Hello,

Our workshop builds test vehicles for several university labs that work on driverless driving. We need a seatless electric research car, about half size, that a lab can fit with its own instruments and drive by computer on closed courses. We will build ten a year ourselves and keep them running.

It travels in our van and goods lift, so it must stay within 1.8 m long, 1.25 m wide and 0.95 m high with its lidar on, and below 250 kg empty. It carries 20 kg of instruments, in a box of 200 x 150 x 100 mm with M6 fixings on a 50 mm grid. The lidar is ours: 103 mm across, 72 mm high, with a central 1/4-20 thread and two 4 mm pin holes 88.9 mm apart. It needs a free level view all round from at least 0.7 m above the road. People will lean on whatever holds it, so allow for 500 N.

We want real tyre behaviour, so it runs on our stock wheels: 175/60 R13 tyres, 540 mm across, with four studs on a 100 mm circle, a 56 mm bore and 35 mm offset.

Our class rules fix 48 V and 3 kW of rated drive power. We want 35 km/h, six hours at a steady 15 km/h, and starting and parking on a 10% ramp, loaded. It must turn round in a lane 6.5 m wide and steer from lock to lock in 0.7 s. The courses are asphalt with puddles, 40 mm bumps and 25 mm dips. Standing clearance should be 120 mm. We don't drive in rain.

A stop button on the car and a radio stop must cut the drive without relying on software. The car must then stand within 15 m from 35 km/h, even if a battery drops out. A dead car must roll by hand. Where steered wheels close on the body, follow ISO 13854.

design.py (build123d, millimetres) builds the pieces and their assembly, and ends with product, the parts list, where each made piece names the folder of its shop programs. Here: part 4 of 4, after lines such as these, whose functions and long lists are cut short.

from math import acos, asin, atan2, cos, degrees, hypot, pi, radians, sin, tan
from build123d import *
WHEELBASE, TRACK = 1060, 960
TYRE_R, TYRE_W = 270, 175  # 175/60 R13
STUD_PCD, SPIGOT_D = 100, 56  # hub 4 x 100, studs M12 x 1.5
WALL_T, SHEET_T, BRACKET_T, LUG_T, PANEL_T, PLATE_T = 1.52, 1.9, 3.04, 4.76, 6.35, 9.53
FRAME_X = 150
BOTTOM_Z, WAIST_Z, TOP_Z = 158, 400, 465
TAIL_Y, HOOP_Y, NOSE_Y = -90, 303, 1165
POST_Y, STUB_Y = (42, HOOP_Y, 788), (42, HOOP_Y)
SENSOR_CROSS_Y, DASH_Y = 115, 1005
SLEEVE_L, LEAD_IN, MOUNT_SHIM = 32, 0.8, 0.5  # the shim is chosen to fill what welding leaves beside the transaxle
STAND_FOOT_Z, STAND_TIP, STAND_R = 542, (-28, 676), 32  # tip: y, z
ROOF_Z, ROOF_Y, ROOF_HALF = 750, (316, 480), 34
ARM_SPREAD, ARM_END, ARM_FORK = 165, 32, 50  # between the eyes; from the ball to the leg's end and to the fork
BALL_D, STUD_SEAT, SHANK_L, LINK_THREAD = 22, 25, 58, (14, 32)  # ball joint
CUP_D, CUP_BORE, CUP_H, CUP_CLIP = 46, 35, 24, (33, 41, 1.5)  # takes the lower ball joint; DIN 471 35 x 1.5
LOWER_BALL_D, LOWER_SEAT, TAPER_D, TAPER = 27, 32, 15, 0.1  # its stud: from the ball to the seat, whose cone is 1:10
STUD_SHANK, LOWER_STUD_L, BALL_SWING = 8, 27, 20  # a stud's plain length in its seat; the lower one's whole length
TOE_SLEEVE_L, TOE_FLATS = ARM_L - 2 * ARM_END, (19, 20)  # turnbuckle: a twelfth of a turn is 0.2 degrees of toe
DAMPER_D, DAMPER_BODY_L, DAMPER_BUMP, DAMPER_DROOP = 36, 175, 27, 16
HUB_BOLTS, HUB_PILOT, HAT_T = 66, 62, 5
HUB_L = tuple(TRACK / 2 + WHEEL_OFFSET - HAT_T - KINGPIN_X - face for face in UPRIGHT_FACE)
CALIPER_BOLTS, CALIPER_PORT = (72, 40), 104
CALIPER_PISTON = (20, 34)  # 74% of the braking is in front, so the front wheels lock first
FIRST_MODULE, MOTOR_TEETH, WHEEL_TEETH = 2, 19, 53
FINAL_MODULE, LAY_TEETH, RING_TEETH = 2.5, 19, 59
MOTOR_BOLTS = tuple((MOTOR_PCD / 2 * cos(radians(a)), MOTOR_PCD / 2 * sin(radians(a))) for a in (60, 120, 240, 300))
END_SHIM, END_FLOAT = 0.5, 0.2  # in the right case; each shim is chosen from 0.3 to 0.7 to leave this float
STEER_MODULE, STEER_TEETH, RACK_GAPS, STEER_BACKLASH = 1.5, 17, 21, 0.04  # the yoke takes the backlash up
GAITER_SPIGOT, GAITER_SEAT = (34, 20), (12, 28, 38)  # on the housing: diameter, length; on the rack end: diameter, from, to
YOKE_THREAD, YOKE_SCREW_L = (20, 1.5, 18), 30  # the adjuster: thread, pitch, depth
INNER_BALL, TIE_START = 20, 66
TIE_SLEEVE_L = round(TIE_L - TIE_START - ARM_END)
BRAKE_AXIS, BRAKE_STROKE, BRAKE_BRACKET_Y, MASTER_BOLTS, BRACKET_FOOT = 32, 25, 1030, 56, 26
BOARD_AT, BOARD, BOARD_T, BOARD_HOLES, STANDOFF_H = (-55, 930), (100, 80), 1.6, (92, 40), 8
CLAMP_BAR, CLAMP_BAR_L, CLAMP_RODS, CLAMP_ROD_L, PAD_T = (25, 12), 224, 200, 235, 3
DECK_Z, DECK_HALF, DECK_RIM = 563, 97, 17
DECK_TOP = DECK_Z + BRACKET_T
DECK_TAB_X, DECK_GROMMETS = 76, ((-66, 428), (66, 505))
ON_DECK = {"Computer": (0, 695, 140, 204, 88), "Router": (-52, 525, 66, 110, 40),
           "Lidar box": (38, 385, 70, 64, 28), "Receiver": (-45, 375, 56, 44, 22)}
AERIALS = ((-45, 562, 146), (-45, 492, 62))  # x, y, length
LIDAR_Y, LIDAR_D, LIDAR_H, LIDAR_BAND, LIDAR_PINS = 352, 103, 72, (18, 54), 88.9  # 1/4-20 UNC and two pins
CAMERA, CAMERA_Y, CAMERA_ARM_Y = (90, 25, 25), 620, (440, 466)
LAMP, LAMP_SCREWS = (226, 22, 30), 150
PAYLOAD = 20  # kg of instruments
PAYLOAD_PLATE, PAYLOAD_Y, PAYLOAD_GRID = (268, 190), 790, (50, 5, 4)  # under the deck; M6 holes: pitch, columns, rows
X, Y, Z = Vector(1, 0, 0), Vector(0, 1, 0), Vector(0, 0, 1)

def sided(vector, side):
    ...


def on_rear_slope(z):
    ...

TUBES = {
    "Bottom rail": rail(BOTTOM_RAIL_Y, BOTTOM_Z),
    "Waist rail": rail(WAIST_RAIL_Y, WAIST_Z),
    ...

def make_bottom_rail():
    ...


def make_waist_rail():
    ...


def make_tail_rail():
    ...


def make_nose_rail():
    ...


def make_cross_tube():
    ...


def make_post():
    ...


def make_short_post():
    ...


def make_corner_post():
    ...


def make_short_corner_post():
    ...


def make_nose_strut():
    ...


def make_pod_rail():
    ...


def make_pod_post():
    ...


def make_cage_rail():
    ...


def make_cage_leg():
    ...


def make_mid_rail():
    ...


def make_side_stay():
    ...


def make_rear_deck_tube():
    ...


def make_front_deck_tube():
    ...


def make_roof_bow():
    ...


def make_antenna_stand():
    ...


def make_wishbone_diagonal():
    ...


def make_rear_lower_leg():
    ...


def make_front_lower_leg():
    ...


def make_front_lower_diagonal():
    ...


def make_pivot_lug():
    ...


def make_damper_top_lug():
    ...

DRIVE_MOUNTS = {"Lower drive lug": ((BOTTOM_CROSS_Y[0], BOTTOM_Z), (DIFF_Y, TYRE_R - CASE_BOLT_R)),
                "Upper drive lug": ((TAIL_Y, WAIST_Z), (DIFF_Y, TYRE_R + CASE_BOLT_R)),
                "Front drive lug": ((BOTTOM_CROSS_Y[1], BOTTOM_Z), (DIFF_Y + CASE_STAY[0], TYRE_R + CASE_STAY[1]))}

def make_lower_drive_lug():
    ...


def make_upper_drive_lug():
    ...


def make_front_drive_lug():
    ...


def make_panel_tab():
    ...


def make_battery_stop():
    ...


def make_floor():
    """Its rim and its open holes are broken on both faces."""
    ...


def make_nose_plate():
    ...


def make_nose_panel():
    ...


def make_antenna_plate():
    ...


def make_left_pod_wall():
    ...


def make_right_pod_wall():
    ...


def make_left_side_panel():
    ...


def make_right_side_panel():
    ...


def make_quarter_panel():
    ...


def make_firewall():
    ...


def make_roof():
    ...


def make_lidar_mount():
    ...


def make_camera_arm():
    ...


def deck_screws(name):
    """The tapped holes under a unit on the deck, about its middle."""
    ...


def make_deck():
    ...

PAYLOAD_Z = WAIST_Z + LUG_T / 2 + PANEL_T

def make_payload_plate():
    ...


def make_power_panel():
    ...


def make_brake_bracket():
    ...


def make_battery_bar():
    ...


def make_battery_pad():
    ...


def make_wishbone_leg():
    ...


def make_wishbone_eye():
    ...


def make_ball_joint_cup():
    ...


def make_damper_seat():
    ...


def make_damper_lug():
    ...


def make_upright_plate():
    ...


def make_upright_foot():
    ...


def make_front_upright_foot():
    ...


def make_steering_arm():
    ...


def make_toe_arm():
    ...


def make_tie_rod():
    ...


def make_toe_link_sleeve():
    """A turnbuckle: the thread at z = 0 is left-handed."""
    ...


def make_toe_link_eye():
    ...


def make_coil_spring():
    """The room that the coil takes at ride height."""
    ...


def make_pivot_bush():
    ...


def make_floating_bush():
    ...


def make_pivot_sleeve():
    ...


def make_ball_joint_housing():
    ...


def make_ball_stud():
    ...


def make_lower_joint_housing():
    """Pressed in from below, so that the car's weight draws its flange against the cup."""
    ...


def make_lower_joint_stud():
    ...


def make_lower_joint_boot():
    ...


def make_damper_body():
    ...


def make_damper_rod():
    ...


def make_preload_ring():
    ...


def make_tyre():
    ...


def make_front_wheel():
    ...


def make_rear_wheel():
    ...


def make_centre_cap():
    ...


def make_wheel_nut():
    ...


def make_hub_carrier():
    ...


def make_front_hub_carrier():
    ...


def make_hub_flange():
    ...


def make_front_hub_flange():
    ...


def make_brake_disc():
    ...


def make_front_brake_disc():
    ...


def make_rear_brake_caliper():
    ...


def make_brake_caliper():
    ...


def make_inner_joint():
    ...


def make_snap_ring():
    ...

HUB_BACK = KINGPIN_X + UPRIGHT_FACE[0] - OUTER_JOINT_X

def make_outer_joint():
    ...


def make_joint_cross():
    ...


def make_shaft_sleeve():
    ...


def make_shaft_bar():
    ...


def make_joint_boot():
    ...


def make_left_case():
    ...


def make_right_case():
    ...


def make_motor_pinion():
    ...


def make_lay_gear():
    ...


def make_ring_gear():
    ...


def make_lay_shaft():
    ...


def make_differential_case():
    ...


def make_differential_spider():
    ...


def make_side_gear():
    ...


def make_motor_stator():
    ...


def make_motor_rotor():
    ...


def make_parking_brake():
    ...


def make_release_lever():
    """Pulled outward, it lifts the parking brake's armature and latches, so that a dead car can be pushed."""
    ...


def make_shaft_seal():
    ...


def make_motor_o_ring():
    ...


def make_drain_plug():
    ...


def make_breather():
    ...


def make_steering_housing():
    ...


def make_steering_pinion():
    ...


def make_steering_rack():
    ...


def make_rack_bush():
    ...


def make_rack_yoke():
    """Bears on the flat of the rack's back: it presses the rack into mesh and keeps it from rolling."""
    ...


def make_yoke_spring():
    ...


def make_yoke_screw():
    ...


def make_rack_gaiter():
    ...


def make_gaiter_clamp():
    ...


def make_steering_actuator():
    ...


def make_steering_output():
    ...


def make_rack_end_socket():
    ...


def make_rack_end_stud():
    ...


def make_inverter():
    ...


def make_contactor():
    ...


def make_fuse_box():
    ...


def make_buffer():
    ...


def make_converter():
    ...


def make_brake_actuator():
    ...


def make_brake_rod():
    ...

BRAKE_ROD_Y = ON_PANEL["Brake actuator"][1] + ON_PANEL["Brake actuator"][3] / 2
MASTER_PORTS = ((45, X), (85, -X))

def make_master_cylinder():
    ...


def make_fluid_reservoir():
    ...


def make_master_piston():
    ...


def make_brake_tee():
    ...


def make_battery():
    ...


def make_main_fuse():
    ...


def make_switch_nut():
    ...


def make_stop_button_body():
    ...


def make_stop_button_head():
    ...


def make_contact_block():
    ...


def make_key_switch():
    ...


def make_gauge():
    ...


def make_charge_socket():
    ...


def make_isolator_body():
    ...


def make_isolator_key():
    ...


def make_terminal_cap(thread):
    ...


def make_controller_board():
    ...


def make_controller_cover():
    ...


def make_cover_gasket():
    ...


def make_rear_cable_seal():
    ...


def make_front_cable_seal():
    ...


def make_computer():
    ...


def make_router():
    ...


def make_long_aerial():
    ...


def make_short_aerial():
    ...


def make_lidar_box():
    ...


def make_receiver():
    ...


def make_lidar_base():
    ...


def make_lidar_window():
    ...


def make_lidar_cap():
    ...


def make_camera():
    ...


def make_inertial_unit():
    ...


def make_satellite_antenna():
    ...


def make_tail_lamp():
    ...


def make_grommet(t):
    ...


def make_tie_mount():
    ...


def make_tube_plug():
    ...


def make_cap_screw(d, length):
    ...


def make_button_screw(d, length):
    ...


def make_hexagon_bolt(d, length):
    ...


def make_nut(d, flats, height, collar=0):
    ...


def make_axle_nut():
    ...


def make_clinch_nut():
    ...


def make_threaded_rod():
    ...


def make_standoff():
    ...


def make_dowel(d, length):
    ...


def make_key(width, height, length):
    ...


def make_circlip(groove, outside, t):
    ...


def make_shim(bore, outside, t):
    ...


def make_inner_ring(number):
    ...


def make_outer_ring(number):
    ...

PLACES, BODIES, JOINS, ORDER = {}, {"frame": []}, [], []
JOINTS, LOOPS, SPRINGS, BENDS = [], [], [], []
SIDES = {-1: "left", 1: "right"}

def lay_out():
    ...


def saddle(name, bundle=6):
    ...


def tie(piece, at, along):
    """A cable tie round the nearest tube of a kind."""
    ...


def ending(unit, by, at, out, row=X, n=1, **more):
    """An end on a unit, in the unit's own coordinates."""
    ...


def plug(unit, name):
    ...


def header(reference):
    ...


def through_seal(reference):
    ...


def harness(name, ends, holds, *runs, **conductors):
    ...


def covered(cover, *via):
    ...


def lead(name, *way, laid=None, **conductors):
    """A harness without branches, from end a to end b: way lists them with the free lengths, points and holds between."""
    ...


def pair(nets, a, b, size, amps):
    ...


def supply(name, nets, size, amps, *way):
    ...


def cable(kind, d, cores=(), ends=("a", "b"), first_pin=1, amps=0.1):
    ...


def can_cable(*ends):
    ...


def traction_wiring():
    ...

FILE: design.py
def control_wiring():
    rail = ("SWITCHED+", "B-")
    screws = lambda unit, z, pitch: ending(unit, "ferrule", (0, 0, z), -Z, Y, pitch=pitch)
    return [
        supply("Converter feed", rail, "1 mm2", 5, plug("Fuse box", "converter"), 135, (15, 717, 288), plug("Converter", "in")),
        supply("Inverter key feed", rail, "1 mm2", 1, plug("Fuse box", "inverter"), 210, (-10, 580, 305), plug("Inverter", "key")),
        supply("Buffer lead", ("BUFFERED+", "B-"), "AWG16", 6, plug("Fuse box", "buffer"), 145, (-44, 612, 300), plug("Buffer", "power")),
        supply("Brake feed", rail, "1 mm2", 3, plug("Fuse box", "brake"), 275, (-20, 720, 312), (40, 835, 312), plug("Brake actuator", "power")),
        supply("Steering feed", rail, "AWG16", 6, plug("Fuse box", "steering"), 300, (-52, 735, 340), (-90, 860, 380), tie("Cross tube", (-60, 900, 385.5), X),
               145, (-25, 925, 360), plug("Steering actuator", "power")),
        supply("Board feed", ("VIN", "GND"), "AWG20", 1.5, plug("Converter", "board"), 195, (20, 792, 262), (-17, 815, 203), through_seal("J1"), header("J1")),
        lead("Steering bus", header("J3"), 120, through_seal("J3"), (-64, 1038, 215), plug("Steering actuator", "bus"), cables=[can_cable("a", "b")]),
        lead("Brake bus", plug("Steering actuator", "onward"), 125, (45, 935, 320), plug("Brake actuator", "bus"), cables=[can_cable("a", "b")]),
        harness("Drive loom",
                {"J2": header("J2"), "bus": plug("Inverter", "bus"), "coil": plug("Contactor", "coil"),
                 "lamp": ending("Tail lamp", "lead", (100, -LAMP[2] / 2, LAMP[1] / 2), -Y, pitch=2)},
                {"t1": saddle("J2", 8), "y1": {"at": [10, 735, 190], "along": [0.5, -0.87, 0]}, "t2": saddle("bus", 7),
                 "y2": {"at": [23, 615, 191], "along": [0, -1, 0]}, "t3": saddle("lamp 1", 4), "t4": saddle("lamp 2", 4),
                 "t5": tie("Post", (136.5, HOOP_Y, 290), Z), "t6": tie("Waist rail", (135, 170, WAIST_Z), Y), "t7": tie("Tail rail", (136, -10, 460), Y)},
                covered("braid", "J2", 68, through_seal("J2"), "t1", 100, "y1", 58, "t2", 66, "y2"), ["y2", 55, "bus"], covered("sleeve", "y1", 95, (55, 712, 200), "coil"),
                covered("sleeve", "y2", 120, (65, 585, 190), "t3", 145, "t4", 175, (125, 325, 215), "t5", 200, (133, 265, 365),
                        "t6", 200, "t7", 130, (110, -85, 428), "lamp"),
                cables=[can_cable("J2", "bus")],
                wires=[["RUN", "J2.5", "coil.1", "AWG22 red", 0.5], ["COIL", "J2.6", "coil.2", "AWG22 blue", 0.5],
                       ["+12V", "J2.7", "lamp.1", "AWG22 red", 0.35], ["LAMP", "J2.8", "lamp.2", "AWG22 black", 0.35]]),
        harness("Pod loom",
                {"J4": header("J4"), "F1": plug("Fuse box", "gauge"), "F2": plug("Fuse box", "charge"), "F3": plug("Fuse box", "key"),
                 "ready": plug("Buffer", "ready"), "key": screws("Key contacts", -45, 20), "stop": screws("Stop contacts", -45, 20),
                 "gauge": screws("Gauge", -30, 6), "charge": screws("Charge socket", -24, 4.5)},
                {"t1": saddle("J4", 5), "y1": {"at": [-100, 684, 300], "along": [-0.8, 0.4, 0.45]}, "t2": saddle("pod 1", 9), "t3": saddle("pod 2", 9),
                 "t4": saddle("key", 9), "t5": saddle("stop", 9), "t6": saddle("gauge", 9)},
                covered("braid", "J4", 70, through_seal("J4"), "t1", 160, (-115, 750, 188), "t2", 165, "t3", 125, (-400, 705, 183), "t4", 83, "t5", 73, "t6"),
                ["F1", 40, "y1"], ["F2", 53, "y1"], ["F3", 50, "y1"], covered("sleeve", "ready", 140, (-85, 630, 295), "y1"),
                covered("braid", "y1", 170, (-140, 720, 235), "t2"),
                covered("sleeve", "t4", 205, (-405, 620, 215), (-395, 618, 320), "key"), covered("sleeve", "t5", 200, (-412, 535, 215), (-402, 526, 320), "stop"),
                covered("sleeve", "t6", 215, (-400, 455, 215), (-405, 455, 315), "gauge"), covered("sleeve", "t6", 110, (-415, 470, 215), "charge"),
                wires=[["+12V", "J4.1", "ready.1", "AWG22 red", 0.5], ["BUFFER OK", "ready.2", "charge.3", "AWG22 white", 0.5],
                       ["READY", "charge.4", "J4.2", "AWG22 orange", 0.5],
                       ["READY", "J4.3", "stop.1", "AWG22 orange", 0.5], ["STOP", "J4.4", "stop.2", "AWG22 yellow", 0.5],
                       ["KEY+", "F3.1", "key.1", "AWG22 red", 0.05], ["KEY ON", "F3.2", "key.2", "AWG22 violet", 0.05],
                       *pair(("GAUGE+", "B-"), "F1", "gauge", "AWG22", 0.05), *pair(("CHARGE+", "B-"), "F2", "charge", "AWG16", 8)]),
    ]


def deck_wiring():
    (left_x, left_y), (right_x, right_y) = DECK_GROMMETS
    users = {"computer": ("Computer", "1 mm2", 5), "router": ("Router", "0.5 mm2", 0.5), "lidar": ("Lidar box", "0.5 mm2", 1)}
    radio = (("+12V", "brown"), ("GND", "blue"), ("SBUS", "white"), ("STOP", "black"), ("RUN", "grey"))
    outlet = Vector(1, -1).normalized()
    stand = sided(on_rear_slope(STAND_FOOT_Z), -1), Vector(0, *STAND_TIP)
    return [
        harness("Deck supply",
                {**{name: plug(unit, "power") for name, (unit, *_) in users.items()}, **{name + " fuse": plug("Converter", name) for name in users}},
                {"y1": {"at": [85, 762, 285], "along": [0, -0.4, 0.92]}, "t1": tie("Cross tube", (85, 640, 414.5), X),
                 "y2": {"at": [right_x, right_y, DECK_TOP + 12], "along": [0, 0, 1]}},
                *[[name + " fuse", 58, "y1"] for name in users],
                covered("braid", "y1", 210, (118, 675, 392), "t1", 250, (55, 605, 435), (right_x, right_y, DECK_Z - 20), "y2"),
                covered("sleeve", "y2", 90, (68, 535, 598), "computer"), covered("sleeve", "y2", 95, (50, 520, 600), "router"),
                covered("sleeve", "y2", 90, (68, 475, 598), "lidar"),
                wires=[wire for name, (_, size, amps) in users.items() for wire in pair((name.upper() + " 12V", "GND"), name + " fuse", name, size, amps)]),
        harness("Deck signals", {"J5": header("J5"), "serial": plug("Computer", "serial"), "radio": plug("Receiver", "bus")},
                {"t1": saddle("J5", 10), "t2": tie("Cross tube", (-65, 640, 416), X), "y1": {"at": [left_x, left_y, DECK_TOP + 30], "along": [0, 0, 1]}},
                covered("braid", "J5", 68, through_seal("J5"), "t1", 340, (-80, 755, 240), (-112, 680, 385), "t2", 365, (-20, 595, 430), (-60, 465, 470), (left_x, left_y, DECK_Z - 20), "y1"),
                ["y1", 205, (-50, 440, 645), (-10, 490, 635), "serial"], ["y1", 160, (-62, 412, 668), (-48, 380, 665), "radio"],
                cables=[cable("3x0.14 screened cable", 4.2, (("TXD", "white"), ("RXD", "brown"), ("GND", "green")), ("J5", "serial")),
                        cable("5x0.25 cable", 5, radio, ("J5", "radio"), 6, 0.5)]),
        lead("Lidar network", plug("Lidar box", "net"), 125, plug("Computer", "lidar"), cables=[cable("Cat6", 3.8)]),
        lead("Router network", plug("Router", "net"), 205, (-16, 418, 585), (8, 445, 585), plug("Computer", "router"), cables=[cable("Cat6", 3.8)]),
        lead("Camera lead", plug("Camera", "data"), 150, (26, 525, 685), plug("Computer", "camera"), cables=[cable("black USB cable", 4) | {"amps": 0.6}]),
        lead("Inertial lead", plug("Inertial unit", "data"), 115, (78, 84, 482), tie("Cross tube", (40, SENSOR_CROSS_Y, TOP_Z + 13), X),
             365, (0, 150, 505), (0, 275, 620), (0, 315, 620), saddle("inertial", 4), 190, (45, 500, 616), plug("Computer", "inertial"),
             cables=[cable("black USB cable", 4) | {"amps": 0.2}]),
        lead("Lidar lead", ending("Lidar base", "lead", outlet * 62 + Z * 9, outlet, Z), 115, (62, 272, 755), tie("Cage rail", (61, 254, 695), Z),
             170, (45, 240, 625), (40, 275, 586), plug("Lidar box", "lidar"), cables=[cable("black Cat6 sensor cable", 5.5) | {"amps": 0.7}]),
        lead("Antenna lead", ending("Satellite antenna", "lead", (0, 20, 6), Y), 100, tie("Antenna stand", (stand[0] + stand[1]) / 2 + Z * 12, stand[0] - stand[1]),
             290, (-65, 95, 560), (-50, 0, 525), (-30, -25, 492), plug("Inertial unit", "aerial"), cables=[cable("black coax", 2.8)]),
    ]


def brake_lines():
    hose = [cable("black braided PTFE brake hose 6.4x3.2", 6.4)]
    tee = lambda n, way: ending("Brake tee", "fitting", Vector(0, 20, 10) + way * 22, way, Y, n)
    master = [ending("Master cylinder", "fitting", Z * z + way * 24, way, Z) for z, way in MASTER_PORTS]
    caliper = lambda piece, n: ending(piece, "fitting", (CALIPER_PORT, 0, -10), -Z, n=n)
    lines = [lead("Front brake line", master[0], 275, (0, 1055, 212), (0, 965, 260), tee(2, Z), cables=hose),
             lead("Rear brake line", master[1], 115, (128, 1098, 198), saddle("pipe 0", 6.4), *[stop for k in range(1, 5) for stop in (172, saddle(f"pipe {k}", 6.4))],
                  192, tie("Bottom rail", (147, 175, BOTTOM_Z + 15.5), Y), 250, (136, 70, 200), tie("Post", (135.5, POST_Y[0], 320), Z),
                  295, (105, 10, 435), (30, -35, 478), tee(1, Z), cables=hose)]
    for n, (s, side) in enumerate(SIDES.items(), 1):
        lines += [lead(f"Rear {side} hose", tee(1, X * s), 265, (s * FRAME_X, -46, WAIST_Z + 26),
                       tie("Toe link sleeve", (s * 265, TAIL_Y + 14.5, WAIST_Z), X), 240, caliper("Rear brake caliper", n), cables=hose),
                  lead(f"Front {side} hose", tee(2, X * -s), 260, (s * FRAME_X, 947, WAIST_Z - 26),
                       tie("Wishbone diagonal", (s * 258, 935, WAIST_Z - 14.5), X), 275, (s * 320, 960, 320), caliper("Brake caliper", n), cables=hose)]
    return lines


def harnesses():
    return traction_wiring() + control_wiring() + deck_wiring() + brake_lines()


# ---------------------------------------------------------------- What is made and what is bought

BLACK = "#17181b powder paint"
LEFT_HAND = {"hand": "left"}


def made(material, finish, *names, **more):
    return {name: {"folder": name.lower().replace(" ", "_"), "material": material, "finish": finish, **more} for name in names}


def bought(title, material, finish, grams, *threads, **more):
    return {"bought": title, "material": material, "finish": finish, "grams": grams, **({"threads": list(threads)} if threads else {}), **more}


def thread(male, d, z0, z1, at=(0, 0), pitch=None):
    coarse = {3: 0.5, 4: 0.7, 5: 0.8, 6: 1, 6.35: 1.27, 8: 1.25, 10: 1.5, 12: 1.75, 14: 2}
    return {"male": male, "d": d, "pitch": pitch or coarse[d], "from": [*at, z0], "to": [*at, z1]}


def piece_list():
    front = "cast wheel 13 x 5.5J, 4 x 100, eight spokes, with tubeless tyre 175/60 R13, mounted and balanced"
    rear = "cast wheel 13 x 5.5J, 4 x 100, five spokes, with tubeless tyre 175/60 R13, mounted and balanced"
    hub = "wheel hub unit with sealed double-row ball bearing, 4 x 100, splined"
    free_hub = "non-driven wheel hub unit, 4 x 100: sealed double-row ball bearing, preloaded by its roll-formed spindle, capped"
    shaft = "half shaft with two booted universal joints, a plunging spline and a plug-in stub with ground journal, 400 N m"
    differential = "open differential, bevel planetary gearbox, 400 N m"
    motor = "brushless traction motor 48 V 3 kW, 3400 rpm, 30 N m peak, Hall sensors, thermistor, 23 N m spring-applied brake with latching hand release, IP65"
    steering = "servo actuator 48 V with 9:1 planetary gearbox, two encoders and CAN driver, 18 N m, 48 N m peak"
    cylinder = "electric cylinder 48 V 120 W, ball screw, 1200 N, 1500 N peak, 85 mm/s, stroke 25, position sensor and CAN driver"
    master = "tandem brake master cylinder 19.05 mm with reservoir, return springs, residual pressure valves and M8 pushrod"
    ball, rack_end = "booted ball joint, M14 shank, M10 stud, 20 kN", "axial ball joint for a steering rack, M12 to M14"
    carrier = "load-carrying ball joint, booted, knurled press-in body 35 mm with flange, 1:10 taper stud M12, 30 kN pull-out"
    damper = "coil-over damper 299 mm extended, stroke 43, with bump buffer, bushed eyes 16 mm"
    lidar, stop = "16-channel lidar 12 V 8 W, IP67", "emergency stop button 22 mm, 40 mm head, twist release"
    isolator = "battery isolator switch 60 V 200 A for a 22 mm hole"
    barrel = thread(True, 22, -14, 0, pitch=1.5)
    on_deck = lambda name: [thread(False, 4, 0, 9, at) for at in deck_screws(name)]
    studs = lambda z: [thread(True, 12, z, z + 33, (STUD_PCD / 2 * cos(k * pi / 2), STUD_PCD / 2 * sin(k * pi / 2)), 1.5) for k in range(4)]
    hub_holes = [thread(False, 10, 0, 12, (i * HUB_BOLTS / 2, j * HUB_BOLTS / 2)) for i in (-1, 1) for j in (-1, 1)]
    standard = {"Bolt": "ISO4017", "Cap screw": "ISO4762", "Button screw": "ISO7380", "Lock nut": "ISO7040", "Jam nut": "ISO4035", "Dowel": "ISO2338"}
    return {
        **made("mild steel S235", BLACK, "Floor", "Nose plate", "Nose panel", "Roof", "Antenna plate", "Quarter panel", "Panel tab", "Battery stop",
               "Left pod wall", "Right pod wall"),
        **made("structural steel S355", BLACK, *TUBES, "Pivot lug", "Damper top lug", *DRIVE_MOUNTS, "Wishbone eye", "Damper seat", "Damper lug",
               "Ball joint cup", "Upright plate", "Upright foot", "Front upright foot", "Steering arm", "Toe arm", "Brake bracket"),
        **made("structural steel S355", "zinc steel", "Tie rod",
               threads=[thread(False, LINK_THREAD[0], z, z + way * LINK_THREAD[1]) for z, way in ((0, 1), (TIE_SLEEVE_L, -1))]),
        **made("structural steel S355", "zinc steel", "Toe link sleeve",
               threads=[thread(False, LINK_THREAD[0], 0, LINK_THREAD[1]) | LEFT_HAND, thread(False, LINK_THREAD[0], TOE_SLEEVE_L, TOE_SLEEVE_L - LINK_THREAD[1])]),
        **made("phosphor bronze", "bronze", "Rack yoke"),
        **made("aluminium 5052-H32", BLACK, "Left side panel", "Right side panel", "Firewall", "Deck"),
        **made("aluminium 6061-T6", BLACK, "Left case", "Right case"),
        **made("aluminium 6061-T6", "black anodised aluminium", "Steering housing", "Camera arm", "Power panel", "Payload plate", "Battery bar"),
        **made("aluminium 6061-T6", "aluminium", "Lidar mount"),
        **made("case-hardening steel 16MnCr5", "steel", "Motor pinion", "Lay gear", "Ring gear", "Lay shaft", "Steering pinion"),
        **made("alloy steel 42CrMo4", "steel", "Steering rack"),
        **made("spring steel", BLACK, "Front coil spring", "Rear coil spring"),
        **made("rubber EPDM", "black rubber", "Battery pad", "Cover gasket"),
        **made("foam", "black rubber", "Rear cable seal", "Front cable seal"),  # closed-cell EPDM
        **made("PETG", "clear", "Controller cover"),  # the board's status light shows through
        **made("FR4", "green plastic", "Controller board"),
        "Front wheel": bought(front, "aluminium", "#8d8a86 paint", 5000, inside="black paint"),
        "Rear wheel": bought(rear, "aluminium", "#232427 paint", 5200),
        "Front tyre": bought(front, "rubber", "black rubber", 6600),
        "Rear tyre": bought(rear, "rubber", "black rubber", 6600),
        "Centre cap": bought("push-in wheel centre cap for a 56 mm bore", "ABS", "chrome", 14),
        "Wheel nut": bought("closed wheel nut M12 x 1.5, 60 degree cone", "steel", "chrome", 42, thread(False, 12, 0, 24, pitch=1.5)),
        "Hub carrier": bought(hub, "bearing steel", "steel", 1300, *hub_holes),
        "Hub flange": bought(hub, "bearing steel", "steel", 1600, *studs(HUB_L[0])),
        "Front hub carrier": bought(free_hub, "bearing steel", "steel", 1050, *hub_holes),
        "Front hub flange": bought(free_hub, "bearing steel", "steel", 1800, *studs(HUB_L[1])),
        "Axle nut": bought("flanged axle nut M16 x 1.5, self-locking", "steel", "zinc steel", 50, thread(False, 16, 0, 16, pitch=1.5)),
        "Brake disc": bought("solid brake disc 210 x 8, 53 high, 4 x 100", "cast iron", "steel", 2300),
        "Front brake disc": bought("solid brake disc 210 x 8, 29 high, 4 x 100", "cast iron", "steel", 1950),
        **{name: bought(f"floating hydraulic brake caliper, {piston} mm piston, with pads", "aluminium", "black paint", grams,
                        *[thread(False, 10, 0, 14, (CALIPER_BOLTS[0], s * CALIPER_BOLTS[1])) for s in SIDES])
           for name, piston, grams in zip(("Rear brake caliper", "Brake caliper"), CALIPER_PISTON, (700, 750))},
        "Ball joint housing": bought(ball, "steel", "zinc steel", 150,
                                     {"male": True, "d": 14, "pitch": 2, "from": [11 - ARM_END, 0, 0], "to": [-SHANK_L, 0, 0]}),
        "Ball stud": bought(ball, "steel", "steel", 70, thread(True, 10, STUD_SEAT + STUD_SHANK, STUD_SEAT + 23)),
        "Lower joint housing": bought(carrier, "steel", "zinc steel", 160),
        "Lower joint stud": bought(carrier, "alloy steel", "steel", 130, thread(True, 12, LOWER_SEAT + STUD_SHANK, LOWER_SEAT + LOWER_STUD_L)),
        "Lower joint boot": bought(carrier, "rubber CR", "black rubber", 3),
        "Circlip 35": bought("shaft circlip DIN 471 35 x 1.5", "spring steel", "blackened steel", 4, flexible=True),
        "Toe link eye": bought("forged eye end for a 22 x 28 bush, M14 left-hand shank", "steel", "zinc steel", 130,
                               {"male": True, "d": 14, "pitch": 2, "from": [ARM_END - 11, 0, 0], "to": [SHANK_L, 0, 0], **LEFT_HAND}),
        "Left-hand nut": bought("thin hexagon nut M14, left-hand thread", "steel", "zinc steel", 13, thread(False, 14, 0, 7) | LEFT_HAND),
        "Rack end socket": bought(rack_end, "steel", "blackened steel", 110, thread(True, 12, -INNER_BALL, -INNER_BALL - 18)),
        "Rack end stud": bought(rack_end, "steel", "blackened steel", 120, thread(True, 14, GAITER_SEAT[2] + 14, TIE_START + 25)),
        "Rack gaiter": bought("steering rack gaiter, bellows 70 to 155 long, cuffs 34 and 12, with spring ring", "rubber CR", "black rubber", 25),
        "Gaiter clamp": bought("stepless ear clamp 37 x 7", "stainless steel", "stainless steel", 4, flexible=True),
        "Yoke spring": bought("disc spring DIN 2093 B, 16 x 8.2 x 0.6, 410 N", "spring steel", "blackened steel", 0.7, flexible=True),
        "Yoke screw": bought("socket set screw M20 x 1.5 x 30, flat point", "steel", "zinc steel", 60, thread(True, YOKE_THREAD[0], 0, YOKE_SCREW_L, pitch=YOKE_THREAD[1])),
        "Pivot bush": bought("flanged polyurethane suspension bush 16 x 22, one half", "polyurethane", "black plastic", 4),
        "Floating bush": bought("flanged polyurethane suspension bush 16 x 22, one half, 1 mm flange", "polyurethane", "black plastic", 3.5),
        "Pivot sleeve": bought("steel spacer sleeve 16 x 32 for M10, chamfered", "steel", "zinc steel", 29),
        "End shim 6007": bought("shim ring 50 x 62 x 0.5, steel, DIN 988", "steel", "steel", 4.1),
        "End shim 6204": bought("shim ring 37 x 47 x 0.5, steel, DIN 988", "steel", "steel", 2.6),
        "Mount shim": bought("shim washer DIN 988 8 x 14 x 0.5", "stainless steel", "stainless steel", 0.4),
        "Damper body": bought(damper, "aluminium", "black anodised aluminium", 380, thread(True, DAMPER_D, 28, 110, pitch=1.5)),
        "Damper rod": bought(damper, "steel", "zinc steel", 350),
        "Preload ring": bought("spring preload ring nut M36 x 1.5", "aluminium", "aluminium", 26, thread(False, DAMPER_D, -9, 0, pitch=1.5)),
        "Inner joint": bought(shaft, "alloy steel", "steel", 1000),
        "Outer joint": bought(shaft, "alloy steel", "steel", 850, thread(True, 16, 8 - HUB_BACK - HUB_L[0], -HUB_BACK - HUB_L[0] - 16, pitch=1.5)),
        "Joint cross": bought(shaft, "alloy steel", "steel", 105),
        "Shaft sleeve": bought(shaft, "alloy steel", "black paint", 600),
        "Shaft bar": bought(shaft, "alloy steel", "black paint", 800),
        "Joint boot": bought(shaft, "rubber", "black rubber", 35),
        "Snap ring": bought(shaft, "spring steel", "blackened steel", 0.9, flexible=True),
        "Differential case": bought(differential, "ductile iron", "steel", 1800),
        "Differential spider": bought(differential, "steel", "steel", 150),
        "Side gear": bought(differential, "steel", "steel", 130),
        "Motor stator": bought(motor, "aluminium", "#1d4a40 paint", 6000, *[thread(False, 8, 0, -16, at) for at in MOTOR_BOLTS]),
        "Motor rotor": bought(motor, "steel", "steel", 3200),
        "Parking brake": bought(motor, "steel", "black paint", 1500),
        "Release lever": bought(motor, "steel", "black paint", 170),
        "Shaft seal": bought("rotary shaft seal 28 x 40 x 7, type A, nbr", "rubber", "black rubber", 10),
        "Motor O-ring": {"bought": "ORING 46x2", "material": "rubber NBR"},
        "Breather": bought("breather plug M10 x 1", "brass", "brass", 14, thread(True, 10, -10, 0, pitch=1)),
        "Drain plug": bought("sealing screw plug M10 x 1, hexagon socket", "steel", "zinc steel", 6, thread(True, 10, -10, 0, pitch=1)),
        "Circlip 25": bought("shaft circlip DIN 471 25 x 1.2", "spring steel", "blackened steel", 1.9, flexible=True),
        "Circlip 16": bought("shaft circlip DIN 471 16 x 1", "spring steel", "blackened steel", 0.8, flexible=True),
        **{f"Key {size}": bought(f"parallel key DIN6885 A {size}", "steel C45", "steel", grams) for size, grams in (("8x7x20", 8), ("5x5x20", 3.7))},
        **{f"Bearing {number} {ring}": {"bought": f"BEARING {number}"} for number in (6001, 6202, 6204) for ring in ("inner", "outer")},
        "Bearing 6007 inner": bought("ball bearing 6007, 35 x 62 x 14", "bearing steel", "steel", 50),
        "Bearing 6007 outer": bought("ball bearing 6007, 35 x 62 x 14", "bearing steel", "steel", 105),
        "Rack bush": bought("flanged plain bush 20 x 24 x 20, flange 28, oil-filled", "sintered bronze", "bronze", 20),
        "Steering actuator": bought(steering, "aluminium", "black anodised aluminium", 860),
        "Steering output": bought(steering, "steel", "steel", 120),
        "Brake actuator": bought(cylinder, "aluminium", "dark grey paint", 1100),
        "Brake rod": bought(cylinder, "steel", "chrome", 95, thread(False, 8, -2, 14)),
        "Master cylinder": bought(master, "aluminium", "aluminium", 330, *[thread(False, 8, 0, 12, (s * MASTER_BOLTS / 2, 0)) for s in SIDES]),
        "Master piston": bought(master, "steel", "zinc steel", 70, thread(True, 8, BRAKE_ROD_Y + 2 - BRAKE_BRACKET_Y, -25)),
        "Fluid reservoir": bought(master, "PP", "white plastic", 90),
        "Brake tee": bought("brake line tee M10 x 1 with foot", "brass", "brass", 60),
        "Battery": bought("LiFePO4 battery 25.6 V 60 Ah with protection board (BMS) and thermistor, 150 A, IP65", "ABS", "#1b1a22 plastic", 15000),
        "Inverter": bought("traction inverter 48 V, 80 A, 220 A peak phase current, battery current limit 120 A, key input with precharge, parking brake output, CAN and a torque-off input that blocks the power stage without software, IP65",
                           "aluminium", "black anodised aluminium", 1900),
        "Contactor": bought("sealed contactor 250 A, coil 12 V 6 W", "PA6", "black plastic", 430),
        "Fuse box": bought("sealed fuse and relay box 58 V, eight outlets with fuses of 1 to 15 A, 30 A relay and blocking diode", "PA6", "black plastic", 420),
        "Buffer": bought("supercapacitor buffer module 48 V 15 A, 1.5 kJ, with charge limiter and ready contact, IP65", "aluminium", "dark grey paint", 620),
        "Converter": bought("DC-DC converter 48 V to 12 V 240 W, four fused outlets, IP67", "aluminium", "dark grey paint", 320),
        "Main fuse": bought("fuse holder with brass inserts and 150 A 70 V fuse", "PA6", "black plastic", 110, *[thread(False, 5, 0, 10, (x, 0)) for x in (-12, 12)]),
        "Isolator body": bought(isolator, "PA6", "black plastic", 190, barrel),
        "Isolator key": bought(isolator, "PA6", "red plastic", 4),
        "Key switch": bought("key switch head 22 mm, two positions", "zinc", "chrome", 40, barrel),
        "Key contacts": bought("clip-on contact block 1 NO, 10 A", "PA6", "grey plastic", 20),
        "Stop button body": bought(stop, "PA6", "black plastic", 14, barrel),
        "Stop button head": bought(stop, "PA6", "red plastic", 14),
        "Stop contacts": bought("clip-on contact block 1 NC, 10 A, positive opening", "PA6", "grey plastic", 20),
        "Gauge": bought("battery gauge 48 V for a 22 mm hole", "PC", "light grey plastic", 25, barrel),
        "Charge socket": bought("charge socket 60 V 15 A with screw cap and an interlock contact that the plug opens, for a 22 mm hole", "zinc", "chrome", 45, barrel),
        "Switch nut": bought("panel ring nut M22 x 1.5", "PA6", "grey plastic", 4, thread(False, 22, 0, 6, pitch=1.5)),
        "Computer": bought("fanless vehicle computer 12 V 60 W", "aluminium", "black anodised aluminium", 2400, *on_deck("Computer")),
        "Router": bought("wireless router 12 V 6 W", "aluminium", "dark grey paint", 300, *on_deck("Router"),
                         *[thread(True, 6.35, ON_DECK["Router"][4], ON_DECK["Router"][4] + 7, (x - ON_DECK["Router"][0], y - ON_DECK["Router"][1]), 0.706)
                           for x, y, _ in AERIALS]),
        "Long aerial": bought("rod aerial 146 mm, SMA", "ABS", "white plastic", 25, thread(False, 6.35, 0, 8, pitch=0.706)),
        "Short aerial": bought("stub aerial 62 mm, SMA", "ABS", "white plastic", 14, thread(False, 6.35, 0, 8, pitch=0.706)),
        "Lidar box": bought("lidar interface box 12 V", "ABS", "black plastic", 120, *on_deck("Lidar box")),
        "Receiver": bought("radio control receiver 12 V 1 W with stop relay", "ABS", "black plastic", 60, *on_deck("Receiver")),
        "Lidar base": bought(lidar, "aluminium", "#c9d6e2 paint", 560, thread(False, 6.35, 0, 8)),
        "Lidar window": bought(lidar, "PC", "#1f4f60 plastic", 50),
        "Lidar cap": bought(lidar, "aluminium", "#dfe3e8 paint", 220),
        "Camera": bought("stereo camera, USB 5 V 3 W", "aluminium", "black anodised aluminium", 75, thread(False, 6.35, CAMERA[2] - 8, CAMERA[2])),
        "Inertial unit": bought("inertial unit with satellite receiver, USB 5 V 1 W", "aluminium", "white paint", 120),
        "Satellite antenna": bought("satellite patch antenna with magnet base and lead", "ABS", "black plastic", 60),
        "Tail lamp": bought("LED brake lamp bar 12 V 4 W", "PC", "#a3202c plastic", 130),
        "Grommet": bought("rubber grommet for a 30 mm hole, 30 x 24, 2 mm panel", "rubber", "black rubber", 4, flexible=True),
        "Deck grommet": bought("rubber grommet for a 30 mm hole, 30 x 24, 3 mm panel", "rubber", "black rubber", 4, flexible=True),
        **{f"Terminal cap M{size}": bought(f"push-on insulating cap for an M{size} terminal", "rubber", "black rubber", grams) for size, grams in ((6, 1.4), (8, 3))},
        "Tie mount": bought("self-adhesive cable tie mount 19 x 19", "PA6", "black plastic", 1),
        "Tube plug": bought("tube end plug or cap, plug for tube dia. 25 x 1-2.5", "LDPE", "black plastic", 2.9, flexible=True),
        "Standoff": bought("male-female hexagon standoff M3 x 8 + 6", "brass", "brass", 1.7, thread(True, 3, -6, 0), thread(False, 3, 2, STANDOFF_H)),
        "Tripod screw": bought("socket cap screw 1/4-20 UNC x 1/2", "stainless steel", "stainless steel", 6, thread(True, 6.35, -12.7, 0)),
        "Threaded rod": {"bought": f"ROD M6x{CLAMP_ROD_L}"},
        "Clinch nut": {"bought": "CLINCH M6"},
        **{name: {"bought": f"{standard[kind]} {size}", "finish": "blackened steel" if kind == "Button screw" else "zinc steel"}
           for name in PLACES for kind, _, size in [name.rpartition(" ")] if kind in standard},
    }


def driving(rolled, steering):
    """A pose on level road. By their leaning kingpins the front wheels rise and fall as they steer, which the wishbones take up."""
    front = {f"front {name} lower arm": side * steering / (140 if side * steering > 0 else 650) for side, name in SIDES.items()}
    return {"final drive": -rolled, "steering": steering, "rear left lower arm": 0, "rear right lower arm": 0, **front}


def copies(name, piece):
    return [place * piece for place in PLACES[name]]


if __name__ == "__main__":
    lay_out()
    assembly = Compound(children=[
        *copies("Bottom rail", make_bottom_rail()),  # Bottom rail
        *copies("Cross tube", make_cross_tube()),  # Cross tube
        *copies("Waist rail", make_waist_rail()),  # Waist rail
        *copies("Tail rail", make_tail_rail()),  # Tail rail
        *copies("Nose rail", make_nose_rail()),  # Nose rail
        *copies("Corner post", make_corner_post()),  # Corner post
        *copies("Floor", make_floor()),  # Floor
        *copies("Pod rail", make_pod_rail()),  # Pod rail
        *copies("Battery stop", make_battery_stop()),  # Battery stop
        *copies("Panel tab", make_panel_tab()),  # Panel tab
        *copies("Post", make_post()),  # Post
        *copies("Pod post", make_pod_post()),  # Pod post
        *copies("Short corner post", make_short_corner_post()),  # Short corner post
        *copies("Short post", make_short_post()),  # Short post
        *copies("Nose strut", make_nose_strut()),  # Nose strut
        *copies("Nose plate", make_nose_plate()),  # Nose plate
        *copies("Nose panel", make_nose_panel()),  # Nose panel
        *copies("Cage rail", make_cage_rail()),  # Cage rail
        *copies("Cage leg", make_cage_leg()),  # Cage leg
        *copies("Mid rail", make_mid_rail()),  # Mid rail
        *copies("Side stay", make_side_stay()),  # Side stay
        *copies("Quarter panel", make_quarter_panel()),  # Quarter panel
        *copies("Roof bow", make_roof_bow()),  # Roof bow
        *copies("Front deck tube", make_front_deck_tube()),  # Front deck tube
        *copies("Rear deck tube", make_rear_deck_tube()),  # Rear deck tube
        *copies("Antenna stand", make_antenna_stand()),  # Antenna stand
        *copies("Roof", make_roof()),  # Roof
        *copies("Antenna plate", make_antenna_plate()),  # Antenna plate
        *copies("Pivot lug", make_pivot_lug()),  # Pivot lug
        *copies("Damper top lug", make_damper_top_lug()),  # Damper top lug
        *copies("Lower drive lug", make_lower_drive_lug()),  # Lower drive lug
        *copies("Upper drive lug", make_upper_drive_lug()),  # Upper drive lug
        *copies("Front drive lug", make_front_drive_lug()),  # Front drive lug
        *copies("Tube plug", make_tube_plug()),  # Tube plug
        *copies("Clinch nut", make_clinch_nut()),  # Clinch nut
        *copies("Tie mount", make_tie_mount()),  # Tie mount
        *copies("Power panel", make_power_panel()),  # Power panel
        *copies("Inverter", make_inverter()),  # Inverter
        *copies("Cap screw M5x10", make_cap_screw(5, 10)),  # Cap screw M5x10
        *copies("Contactor", make_contactor()),  # Contactor
        *copies("Fuse box", make_fuse_box()),  # Fuse box
        *copies("Buffer", make_buffer()),  # Buffer
        *copies("Converter", make_converter()),  # Converter
        *copies("Brake actuator", make_brake_actuator()),  # Brake actuator
        *copies("Brake rod", make_brake_rod()),  # Brake rod
        *copies("Brake bracket", make_brake_bracket()),  # Brake bracket
        *copies("Master cylinder", make_master_cylinder()),  # Master cylinder
        *copies("Master piston", make_master_piston()),  # Master piston
        *copies("Fluid reservoir", make_fluid_reservoir()),  # Fluid reservoir
        *copies("Bolt M8x16", make_hexagon_bolt(8, 16)),  # Bolt M8x16
        *copies("Jam nut M8", make_nut(8, 13, 4)),  # Jam nut M8
        *copies("Button screw M5x10", make_button_screw(5, 10)),  # Button screw M5x10
        *copies("Standoff", make_standoff()),  # Standoff
        *copies("Controller board", make_controller_board()),  # Controller board
        *copies("Button screw M3x6", make_button_screw(3, 6)),  # Button screw M3x6
        *copies("Cover gasket", make_cover_gasket()),  # Cover gasket
        *copies("Rear cable seal", make_rear_cable_seal()),  # Rear cable seal
        *copies("Front cable seal", make_front_cable_seal()),  # Front cable seal
        *copies("Button screw M6x8", make_button_screw(6, 8)),  # Button screw M6x8
        *copies("Brake tee", make_brake_tee()),  # Brake tee
        *copies("Left case", make_left_case()),  # Left case
        *copies("Right case", make_right_case()),  # Right case
        *copies("Differential case", make_differential_case()),  # Differential case
        *copies("Ring gear", make_ring_gear()),  # Ring gear
        *copies("Differential spider", make_differential_spider()),  # Differential spider
        *copies("Side gear", make_side_gear()),  # Side gear
        *copies("Cap screw M8x20", make_cap_screw(8, 20)),  # Cap screw M8x20
        *copies("Bearing 6007 inner", make_inner_ring(6007)),  # Bearing 6007 inner
        *copies("Bearing 6007 outer", make_outer_ring(6007)),  # Bearing 6007 outer
        *copies("Lay shaft", make_lay_shaft()),  # Lay shaft
        *copies("Bearing 6204 inner", make_inner_ring(6204)),  # Bearing 6204 inner
        *copies("Bearing 6204 outer", make_outer_ring(6204)),  # Bearing 6204 outer
        *copies("Key 8x7x20", make_key(8, 7, 20)),  # Key 8x7x20
        *copies("Lay gear", make_lay_gear()),  # Lay gear
        *copies("Circlip 25", make_circlip(23.9, 30, 1.2)),  # Circlip 25
        *copies("Dowel 6x16", make_dowel(6, 16)),  # Dowel 6x16
        *copies("End shim 6007", make_shim(50, 61.8, END_SHIM)),  # End shim 6007
        *copies("End shim 6204", make_shim(37, 46.8, END_SHIM)),  # End shim 6204
        *copies("Cap screw M6x60", make_cap_screw(6, 60)),  # Cap screw M6x60
        *copies("Breather", make_breather()),  # Breather
        *copies("Drain plug", make_drain_plug()),  # Drain plug
        *copies("Shaft seal", make_shaft_seal()),  # Shaft seal
        *copies("Motor rotor", make_motor_rotor()),  # Motor rotor
        *copies("Motor stator", make_motor_stator()),  # Motor stator
        *copies("Parking brake", make_parking_brake()),  # Parking brake
        *copies("Release lever", make_release_lever()),  # Release lever
        *copies("Motor O-ring", make_motor_o_ring()),  # Motor O-ring
        *copies("Key 5x5x20", make_key(5, 5, 20)),  # Key 5x5x20
        *copies("Motor pinion", make_motor_pinion()),  # Motor pinion
        *copies("Circlip 16", make_circlip(15.2, 20, 1)),  # Circlip 16
        *copies("Mount shim", make_shim(8, 14, MOUNT_SHIM)),  # Mount shim
        *copies("Cap screw M8x120", make_cap_screw(8, 120)),  # Cap screw M8x120
        *copies("Lock nut M8", make_nut(8, 13, 6.8, 2.4)),  # Lock nut M8
        *copies("Steering housing", make_steering_housing()),  # Steering housing
        *copies("Steering pinion", make_steering_pinion()),  # Steering pinion
        *copies("Rack bush", make_rack_bush()),  # Rack bush
        *copies("Bearing 6001 inner", make_inner_ring(6001)),  # Bearing 6001 inner
        *copies("Bearing 6001 outer", make_outer_ring(6001)),  # Bearing 6001 outer
        *copies("Steering rack", make_steering_rack()),  # Steering rack
        *copies("Bearing 6202 inner", make_inner_ring(6202)),  # Bearing 6202 inner
        *copies("Bearing 6202 outer", make_outer_ring(6202)),  # Bearing 6202 outer
        *copies("Steering actuator", make_steering_actuator()),  # Steering actuator
        *copies("Steering output", make_steering_output()),  # Steering output
        *copies("Bolt M6x16", make_hexagon_bolt(6, 16)),  # Bolt M6x16
        *copies("Rack yoke", make_rack_yoke()),  # Rack yoke
        *copies("Yoke spring", make_yoke_spring()),  # Yoke spring
        *copies("Yoke screw", make_yoke_screw()),  # Yoke screw
        *copies("Jam nut M20x1.5", make_nut(20, 30, 10)),  # Jam nut M20x1.5
        *copies("Upright plate", make_upright_plate()),  # Upright plate
        *copies("Upright foot", make_upright_foot()),  # Upright foot
        *copies("Toe arm", make_toe_arm()),  # Toe arm
        *copies("Hub carrier", make_hub_carrier()),  # Hub carrier
        *copies("Hub flange", make_hub_flange()),  # Hub flange
        *copies("Bolt M10x20", make_hexagon_bolt(10, 20)),  # Bolt M10x20
        *copies("Brake disc", make_brake_disc()),  # Brake disc
        *copies("Brake caliper", make_brake_caliper()),  # Brake caliper
        *copies("Rear brake caliper", make_rear_brake_caliper()),  # Rear brake caliper
        *copies("Front upright foot", make_front_upright_foot()),  # Front upright foot
        *copies("Front hub carrier", make_front_hub_carrier()),  # Front hub carrier
        *copies("Front hub flange", make_front_hub_flange()),  # Front hub flange
        *copies("Front brake disc", make_front_brake_disc()),  # Front brake disc
        *copies("Wishbone leg", make_wishbone_leg()),  # Wishbone leg
        *copies("Wishbone diagonal", make_wishbone_diagonal()),  # Wishbone diagonal
        *copies("Rear lower leg", make_rear_lower_leg()),  # Rear lower leg
        *copies("Front lower leg", make_front_lower_leg()),  # Front lower leg
        *copies("Front lower diagonal", make_front_lower_diagonal()),  # Front lower diagonal
        *copies("Ball joint cup", make_ball_joint_cup()),  # Ball joint cup
        *copies("Lower joint housing", make_lower_joint_housing()),  # Lower joint housing
        *copies("Lower joint stud", make_lower_joint_stud()),  # Lower joint stud
        *copies("Lower joint boot", make_lower_joint_boot()),  # Lower joint boot
        *copies("Circlip 35", make_circlip(*CUP_CLIP)),  # Circlip 35
        *copies("Lock nut M12", make_nut(12, 18, 10.8, 3.6)),  # Lock nut M12
        *copies("Toe link eye", make_toe_link_eye()),  # Toe link eye
        *copies("Toe link sleeve", make_toe_link_sleeve()),  # Toe link sleeve
        *copies("Left-hand nut", make_nut(14, 21, 7)),  # Left-hand nut
        *copies("Wishbone eye", make_wishbone_eye()),  # Wishbone eye
        *copies("Damper seat", make_damper_seat()),  # Damper seat
        *copies("Damper lug", make_damper_lug()),  # Damper lug
        *copies("Pivot bush", make_pivot_bush()),  # Pivot bush
        *copies("Floating bush", make_floating_bush()),  # Floating bush
        *copies("Pivot sleeve", make_pivot_sleeve()),  # Pivot sleeve
        *copies("Ball joint housing", make_ball_joint_housing()),  # Ball joint housing
        *copies("Ball stud", make_ball_stud()),  # Ball stud
        *copies("Jam nut M14", make_nut(14, 21, 7)),  # Jam nut M14
        *copies("Lock nut M10", make_nut(10, 16, 8.4, 3)),  # Lock nut M10
        *copies("Damper body", make_damper_body()),  # Damper body
        *copies("Damper rod", make_damper_rod()),  # Damper rod
        *copies("Rear coil spring", make_coil_spring()),  # Rear coil spring
        *copies("Preload ring", make_preload_ring()),  # Preload ring
        *copies("Bolt M10x55", make_hexagon_bolt(10, 55)),  # Bolt M10x55
        *copies("Inner joint", make_inner_joint()),  # Inner joint

        *copies("Joint cross", make_joint_cross()),  # Joint cross
        *copies("Shaft sleeve", make_shaft_sleeve()),  # Shaft sleeve
        *copies("Joint boot", make_joint_boot()),  # Joint boot
        *copies("Shaft bar", make_shaft_bar()),  # Shaft bar
        *copies("Outer joint", make_outer_joint()),  # Outer joint
        *copies("Snap ring", make_snap_ring()),  # Snap ring
        *copies("Axle nut", make_axle_nut()),  # Axle nut
        *copies("Steering arm", make_steering_arm()),  # Steering arm
        *copies("Rack end socket", make_rack_end_socket()),  # Rack end socket
        *copies("Rack end stud", make_rack_end_stud()),  # Rack end stud
        *copies("Tie rod", make_tie_rod()),  # Tie rod
        *copies("Rack gaiter", make_rack_gaiter()),  # Rack gaiter
        *copies("Gaiter clamp", make_gaiter_clamp()),  # Gaiter clamp
        *copies("Front coil spring", make_coil_spring()),  # Front coil spring
        *copies("Battery bar", make_battery_bar()),  # Battery bar
        *copies("Battery", make_battery()),  # Battery
        *copies("Threaded rod", make_threaded_rod()),  # Threaded rod
        *copies("Battery pad", make_battery_pad()),  # Battery pad
        *copies("Lock nut M6", make_nut(6, 10, 5.2, 1.8)),  # Lock nut M6
        *copies("Left pod wall", make_left_pod_wall()),  # Left pod wall
        *copies("Key switch", make_key_switch()),  # Key switch
        *copies("Switch nut", make_switch_nut()),  # Switch nut
        *copies("Key contacts", make_contact_block()),  # Key contacts
        *copies("Stop button body", make_stop_button_body()),  # Stop button body
        *copies("Stop button head", make_stop_button_head()),  # Stop button head
        *copies("Stop contacts", make_contact_block()),  # Stop contacts
        *copies("Gauge", make_gauge()),  # Gauge
        *copies("Charge socket", make_charge_socket()),  # Charge socket
        *copies("Button screw M5x8", make_button_screw(5, 8)),  # Button screw M5x8
        *copies("Right pod wall", make_right_pod_wall()),  # Right pod wall
        *copies("Isolator body", make_isolator_body()),  # Isolator body
        *copies("Isolator key", make_isolator_key()),  # Isolator key
        *copies("Main fuse", make_main_fuse()),  # Main fuse
        *copies("Firewall", make_firewall()),  # Firewall
        *copies("Grommet", make_grommet(SHEET_T)),  # Grommet
        *copies("Deck", make_deck()),  # Deck
        *copies("Deck grommet", make_grommet(BRACKET_T)),  # Deck grommet
        *copies("Computer", make_computer()),  # Computer
        *copies("Router", make_router()),  # Router
        *copies("Lidar box", make_lidar_box()),  # Lidar box
        *copies("Receiver", make_receiver()),  # Receiver
        *copies("Button screw M4x10", make_button_screw(4, 10)),  # Button screw M4x10
        *copies("Long aerial", make_long_aerial()),  # Long aerial
        *copies("Short aerial", make_short_aerial()),  # Short aerial
        *copies("Lidar mount", make_lidar_mount()),  # Lidar mount
        *copies("Dowel 4x10", make_dowel(4, 10)),  # Dowel 4x10
        *copies("Lidar base", make_lidar_base()),  # Lidar base
        *copies("Lidar window", make_lidar_window()),  # Lidar window
        *copies("Lidar cap", make_lidar_cap()),  # Lidar cap
        *copies("Tripod screw", make_cap_screw(6.35, 12.7)),  # Tripod screw
        *copies("Camera arm", make_camera_arm()),  # Camera arm
        *copies("Camera", make_camera()),  # Camera
        *copies("Inertial unit", make_inertial_unit()),  # Inertial unit
        *copies("Satellite antenna", make_satellite_antenna()),  # Satellite antenna
        *copies("Tail lamp", make_tail_lamp()),  # Tail lamp
        *copies("Controller cover", make_controller_cover()),  # Controller cover
        *copies("Cap screw M5x40", make_cap_screw(5, 40)),  # Cap screw M5x40
        *copies("Terminal cap M6", make_terminal_cap(6)),  # Terminal cap M6
        *copies("Terminal cap M8", make_terminal_cap(8)),  # Terminal cap M8
        *copies("Payload plate", make_payload_plate()),  # Payload plate
        *copies("Cap screw M5x12", make_cap_screw(5, 12)),  # Cap screw M5x12
        *copies("Left side panel", make_left_side_panel()),  # Left side panel
        *copies("Right side panel", make_right_side_panel()),  # Right side panel
        *copies("Rear wheel", make_rear_wheel()),  # Rear wheel
        *copies("Rear tyre", make_tyre()),  # Rear tyre
        *copies("Wheel nut", make_wheel_nut()),  # Wheel nut
        *copies("Centre cap", make_centre_cap()),  # Centre cap
        *copies("Front wheel", make_front_wheel()),  # Front wheel
        *copies("Front tyre", make_tyre()),  # Front tyre
    ])

    product = {
        "name": "Autonomous driving research vehicle",
        "yearly": 10,
        "pieces": piece_list(),
        "bodies": BODIES,
        "joins": JOINS,
        "joints": JOINTS,
        "loops": LOOPS,
        "springs": SPRINGS,
        "bends": BENDS,
        "couples": [
            {"follows": "rack", "drive": "steering", "ratio": radians(STEER_MODULE * STEER_TEETH / 2), "between": ["Steering rack-1", "Steering pinion-1"]},
            {"follows": "lay shaft", "drive": "final drive", "ratio": -RING_TEETH / LAY_TEETH, "between": ["Lay shaft-1", "Ring gear-1"]},
            {"follows": "motor", "drive": "lay shaft", "ratio": -WHEEL_TEETH / MOTOR_TEETH, "between": ["Motor pinion-1", "Lay gear-1"]},
            # in a bend the outputs differ and only their mean follows the ring gear
            *[{"follows": f"{side} output", "drive": "final drive", "ratio": 1, "between": [f"Side gear-{n}", "Differential spider-1"], "unit": True}
              for n, side in enumerate(SIDES.values(), 1)],
        ],
        "drives": [
            {"joint": "final drive", "by": ["Motor stator-1", "Motor rotor-1"], "rated": 70, "peak": 245, "speed": 2350, "brake": True},
            {"joint": "steering", "by": ["Steering actuator-1", "Steering output-1"], "rated": 18, "peak": 48, "speed": 660},
            {"joint": "brake", "by": ["Brake actuator-1", "Brake rod-1"], "rated": 1200, "peak": 1500, "speed": 85},
        ],
        "rolls": {"along": [0, 1, 0], "driven_by": "rear left wheel",  # both rear wheels are driven
                  "wheels": [[f"{end.lower()} {side} wheel", f"{end} tyre-{n}"] for end in ("Rear", "Front") for n, side in enumerate(SIDES.values(), 1)]},
        "tools": [{"on": "Payload plate-1", "at": [0, PAYLOAD_Y, PAYLOAD_Z], "payload_kg": PAYLOAD}],
        "carries": [{"on": ["Payload plate-1"], "newtons": 10 * PAYLOAD}],
        "harnesses": harnesses(),
        "order": ORDER,
        "show": [
            {"move": driving(180, 0), "seconds": 1},
            {"move": driving(360, -160), "seconds": 1.2},
            {"move": driving(480, 0), "seconds": 0.9},
            {"move": driving(600, 160), "seconds": 0.9},
            {"move": driving(720, 0), "seconds": 1.2},
            {"move": driving(720, 0) | {"brake": 22}, "light": True, "seconds": 0.8},
        ],
        "spec": {"grams": 220000, "size": [TRACK + TYRE_W, WHEELBASE + 2 * TYRE_R, round(ROOF_Z + PANEL_T + LIDAR_H)], "volts": 48, "watts": 3000},
    }
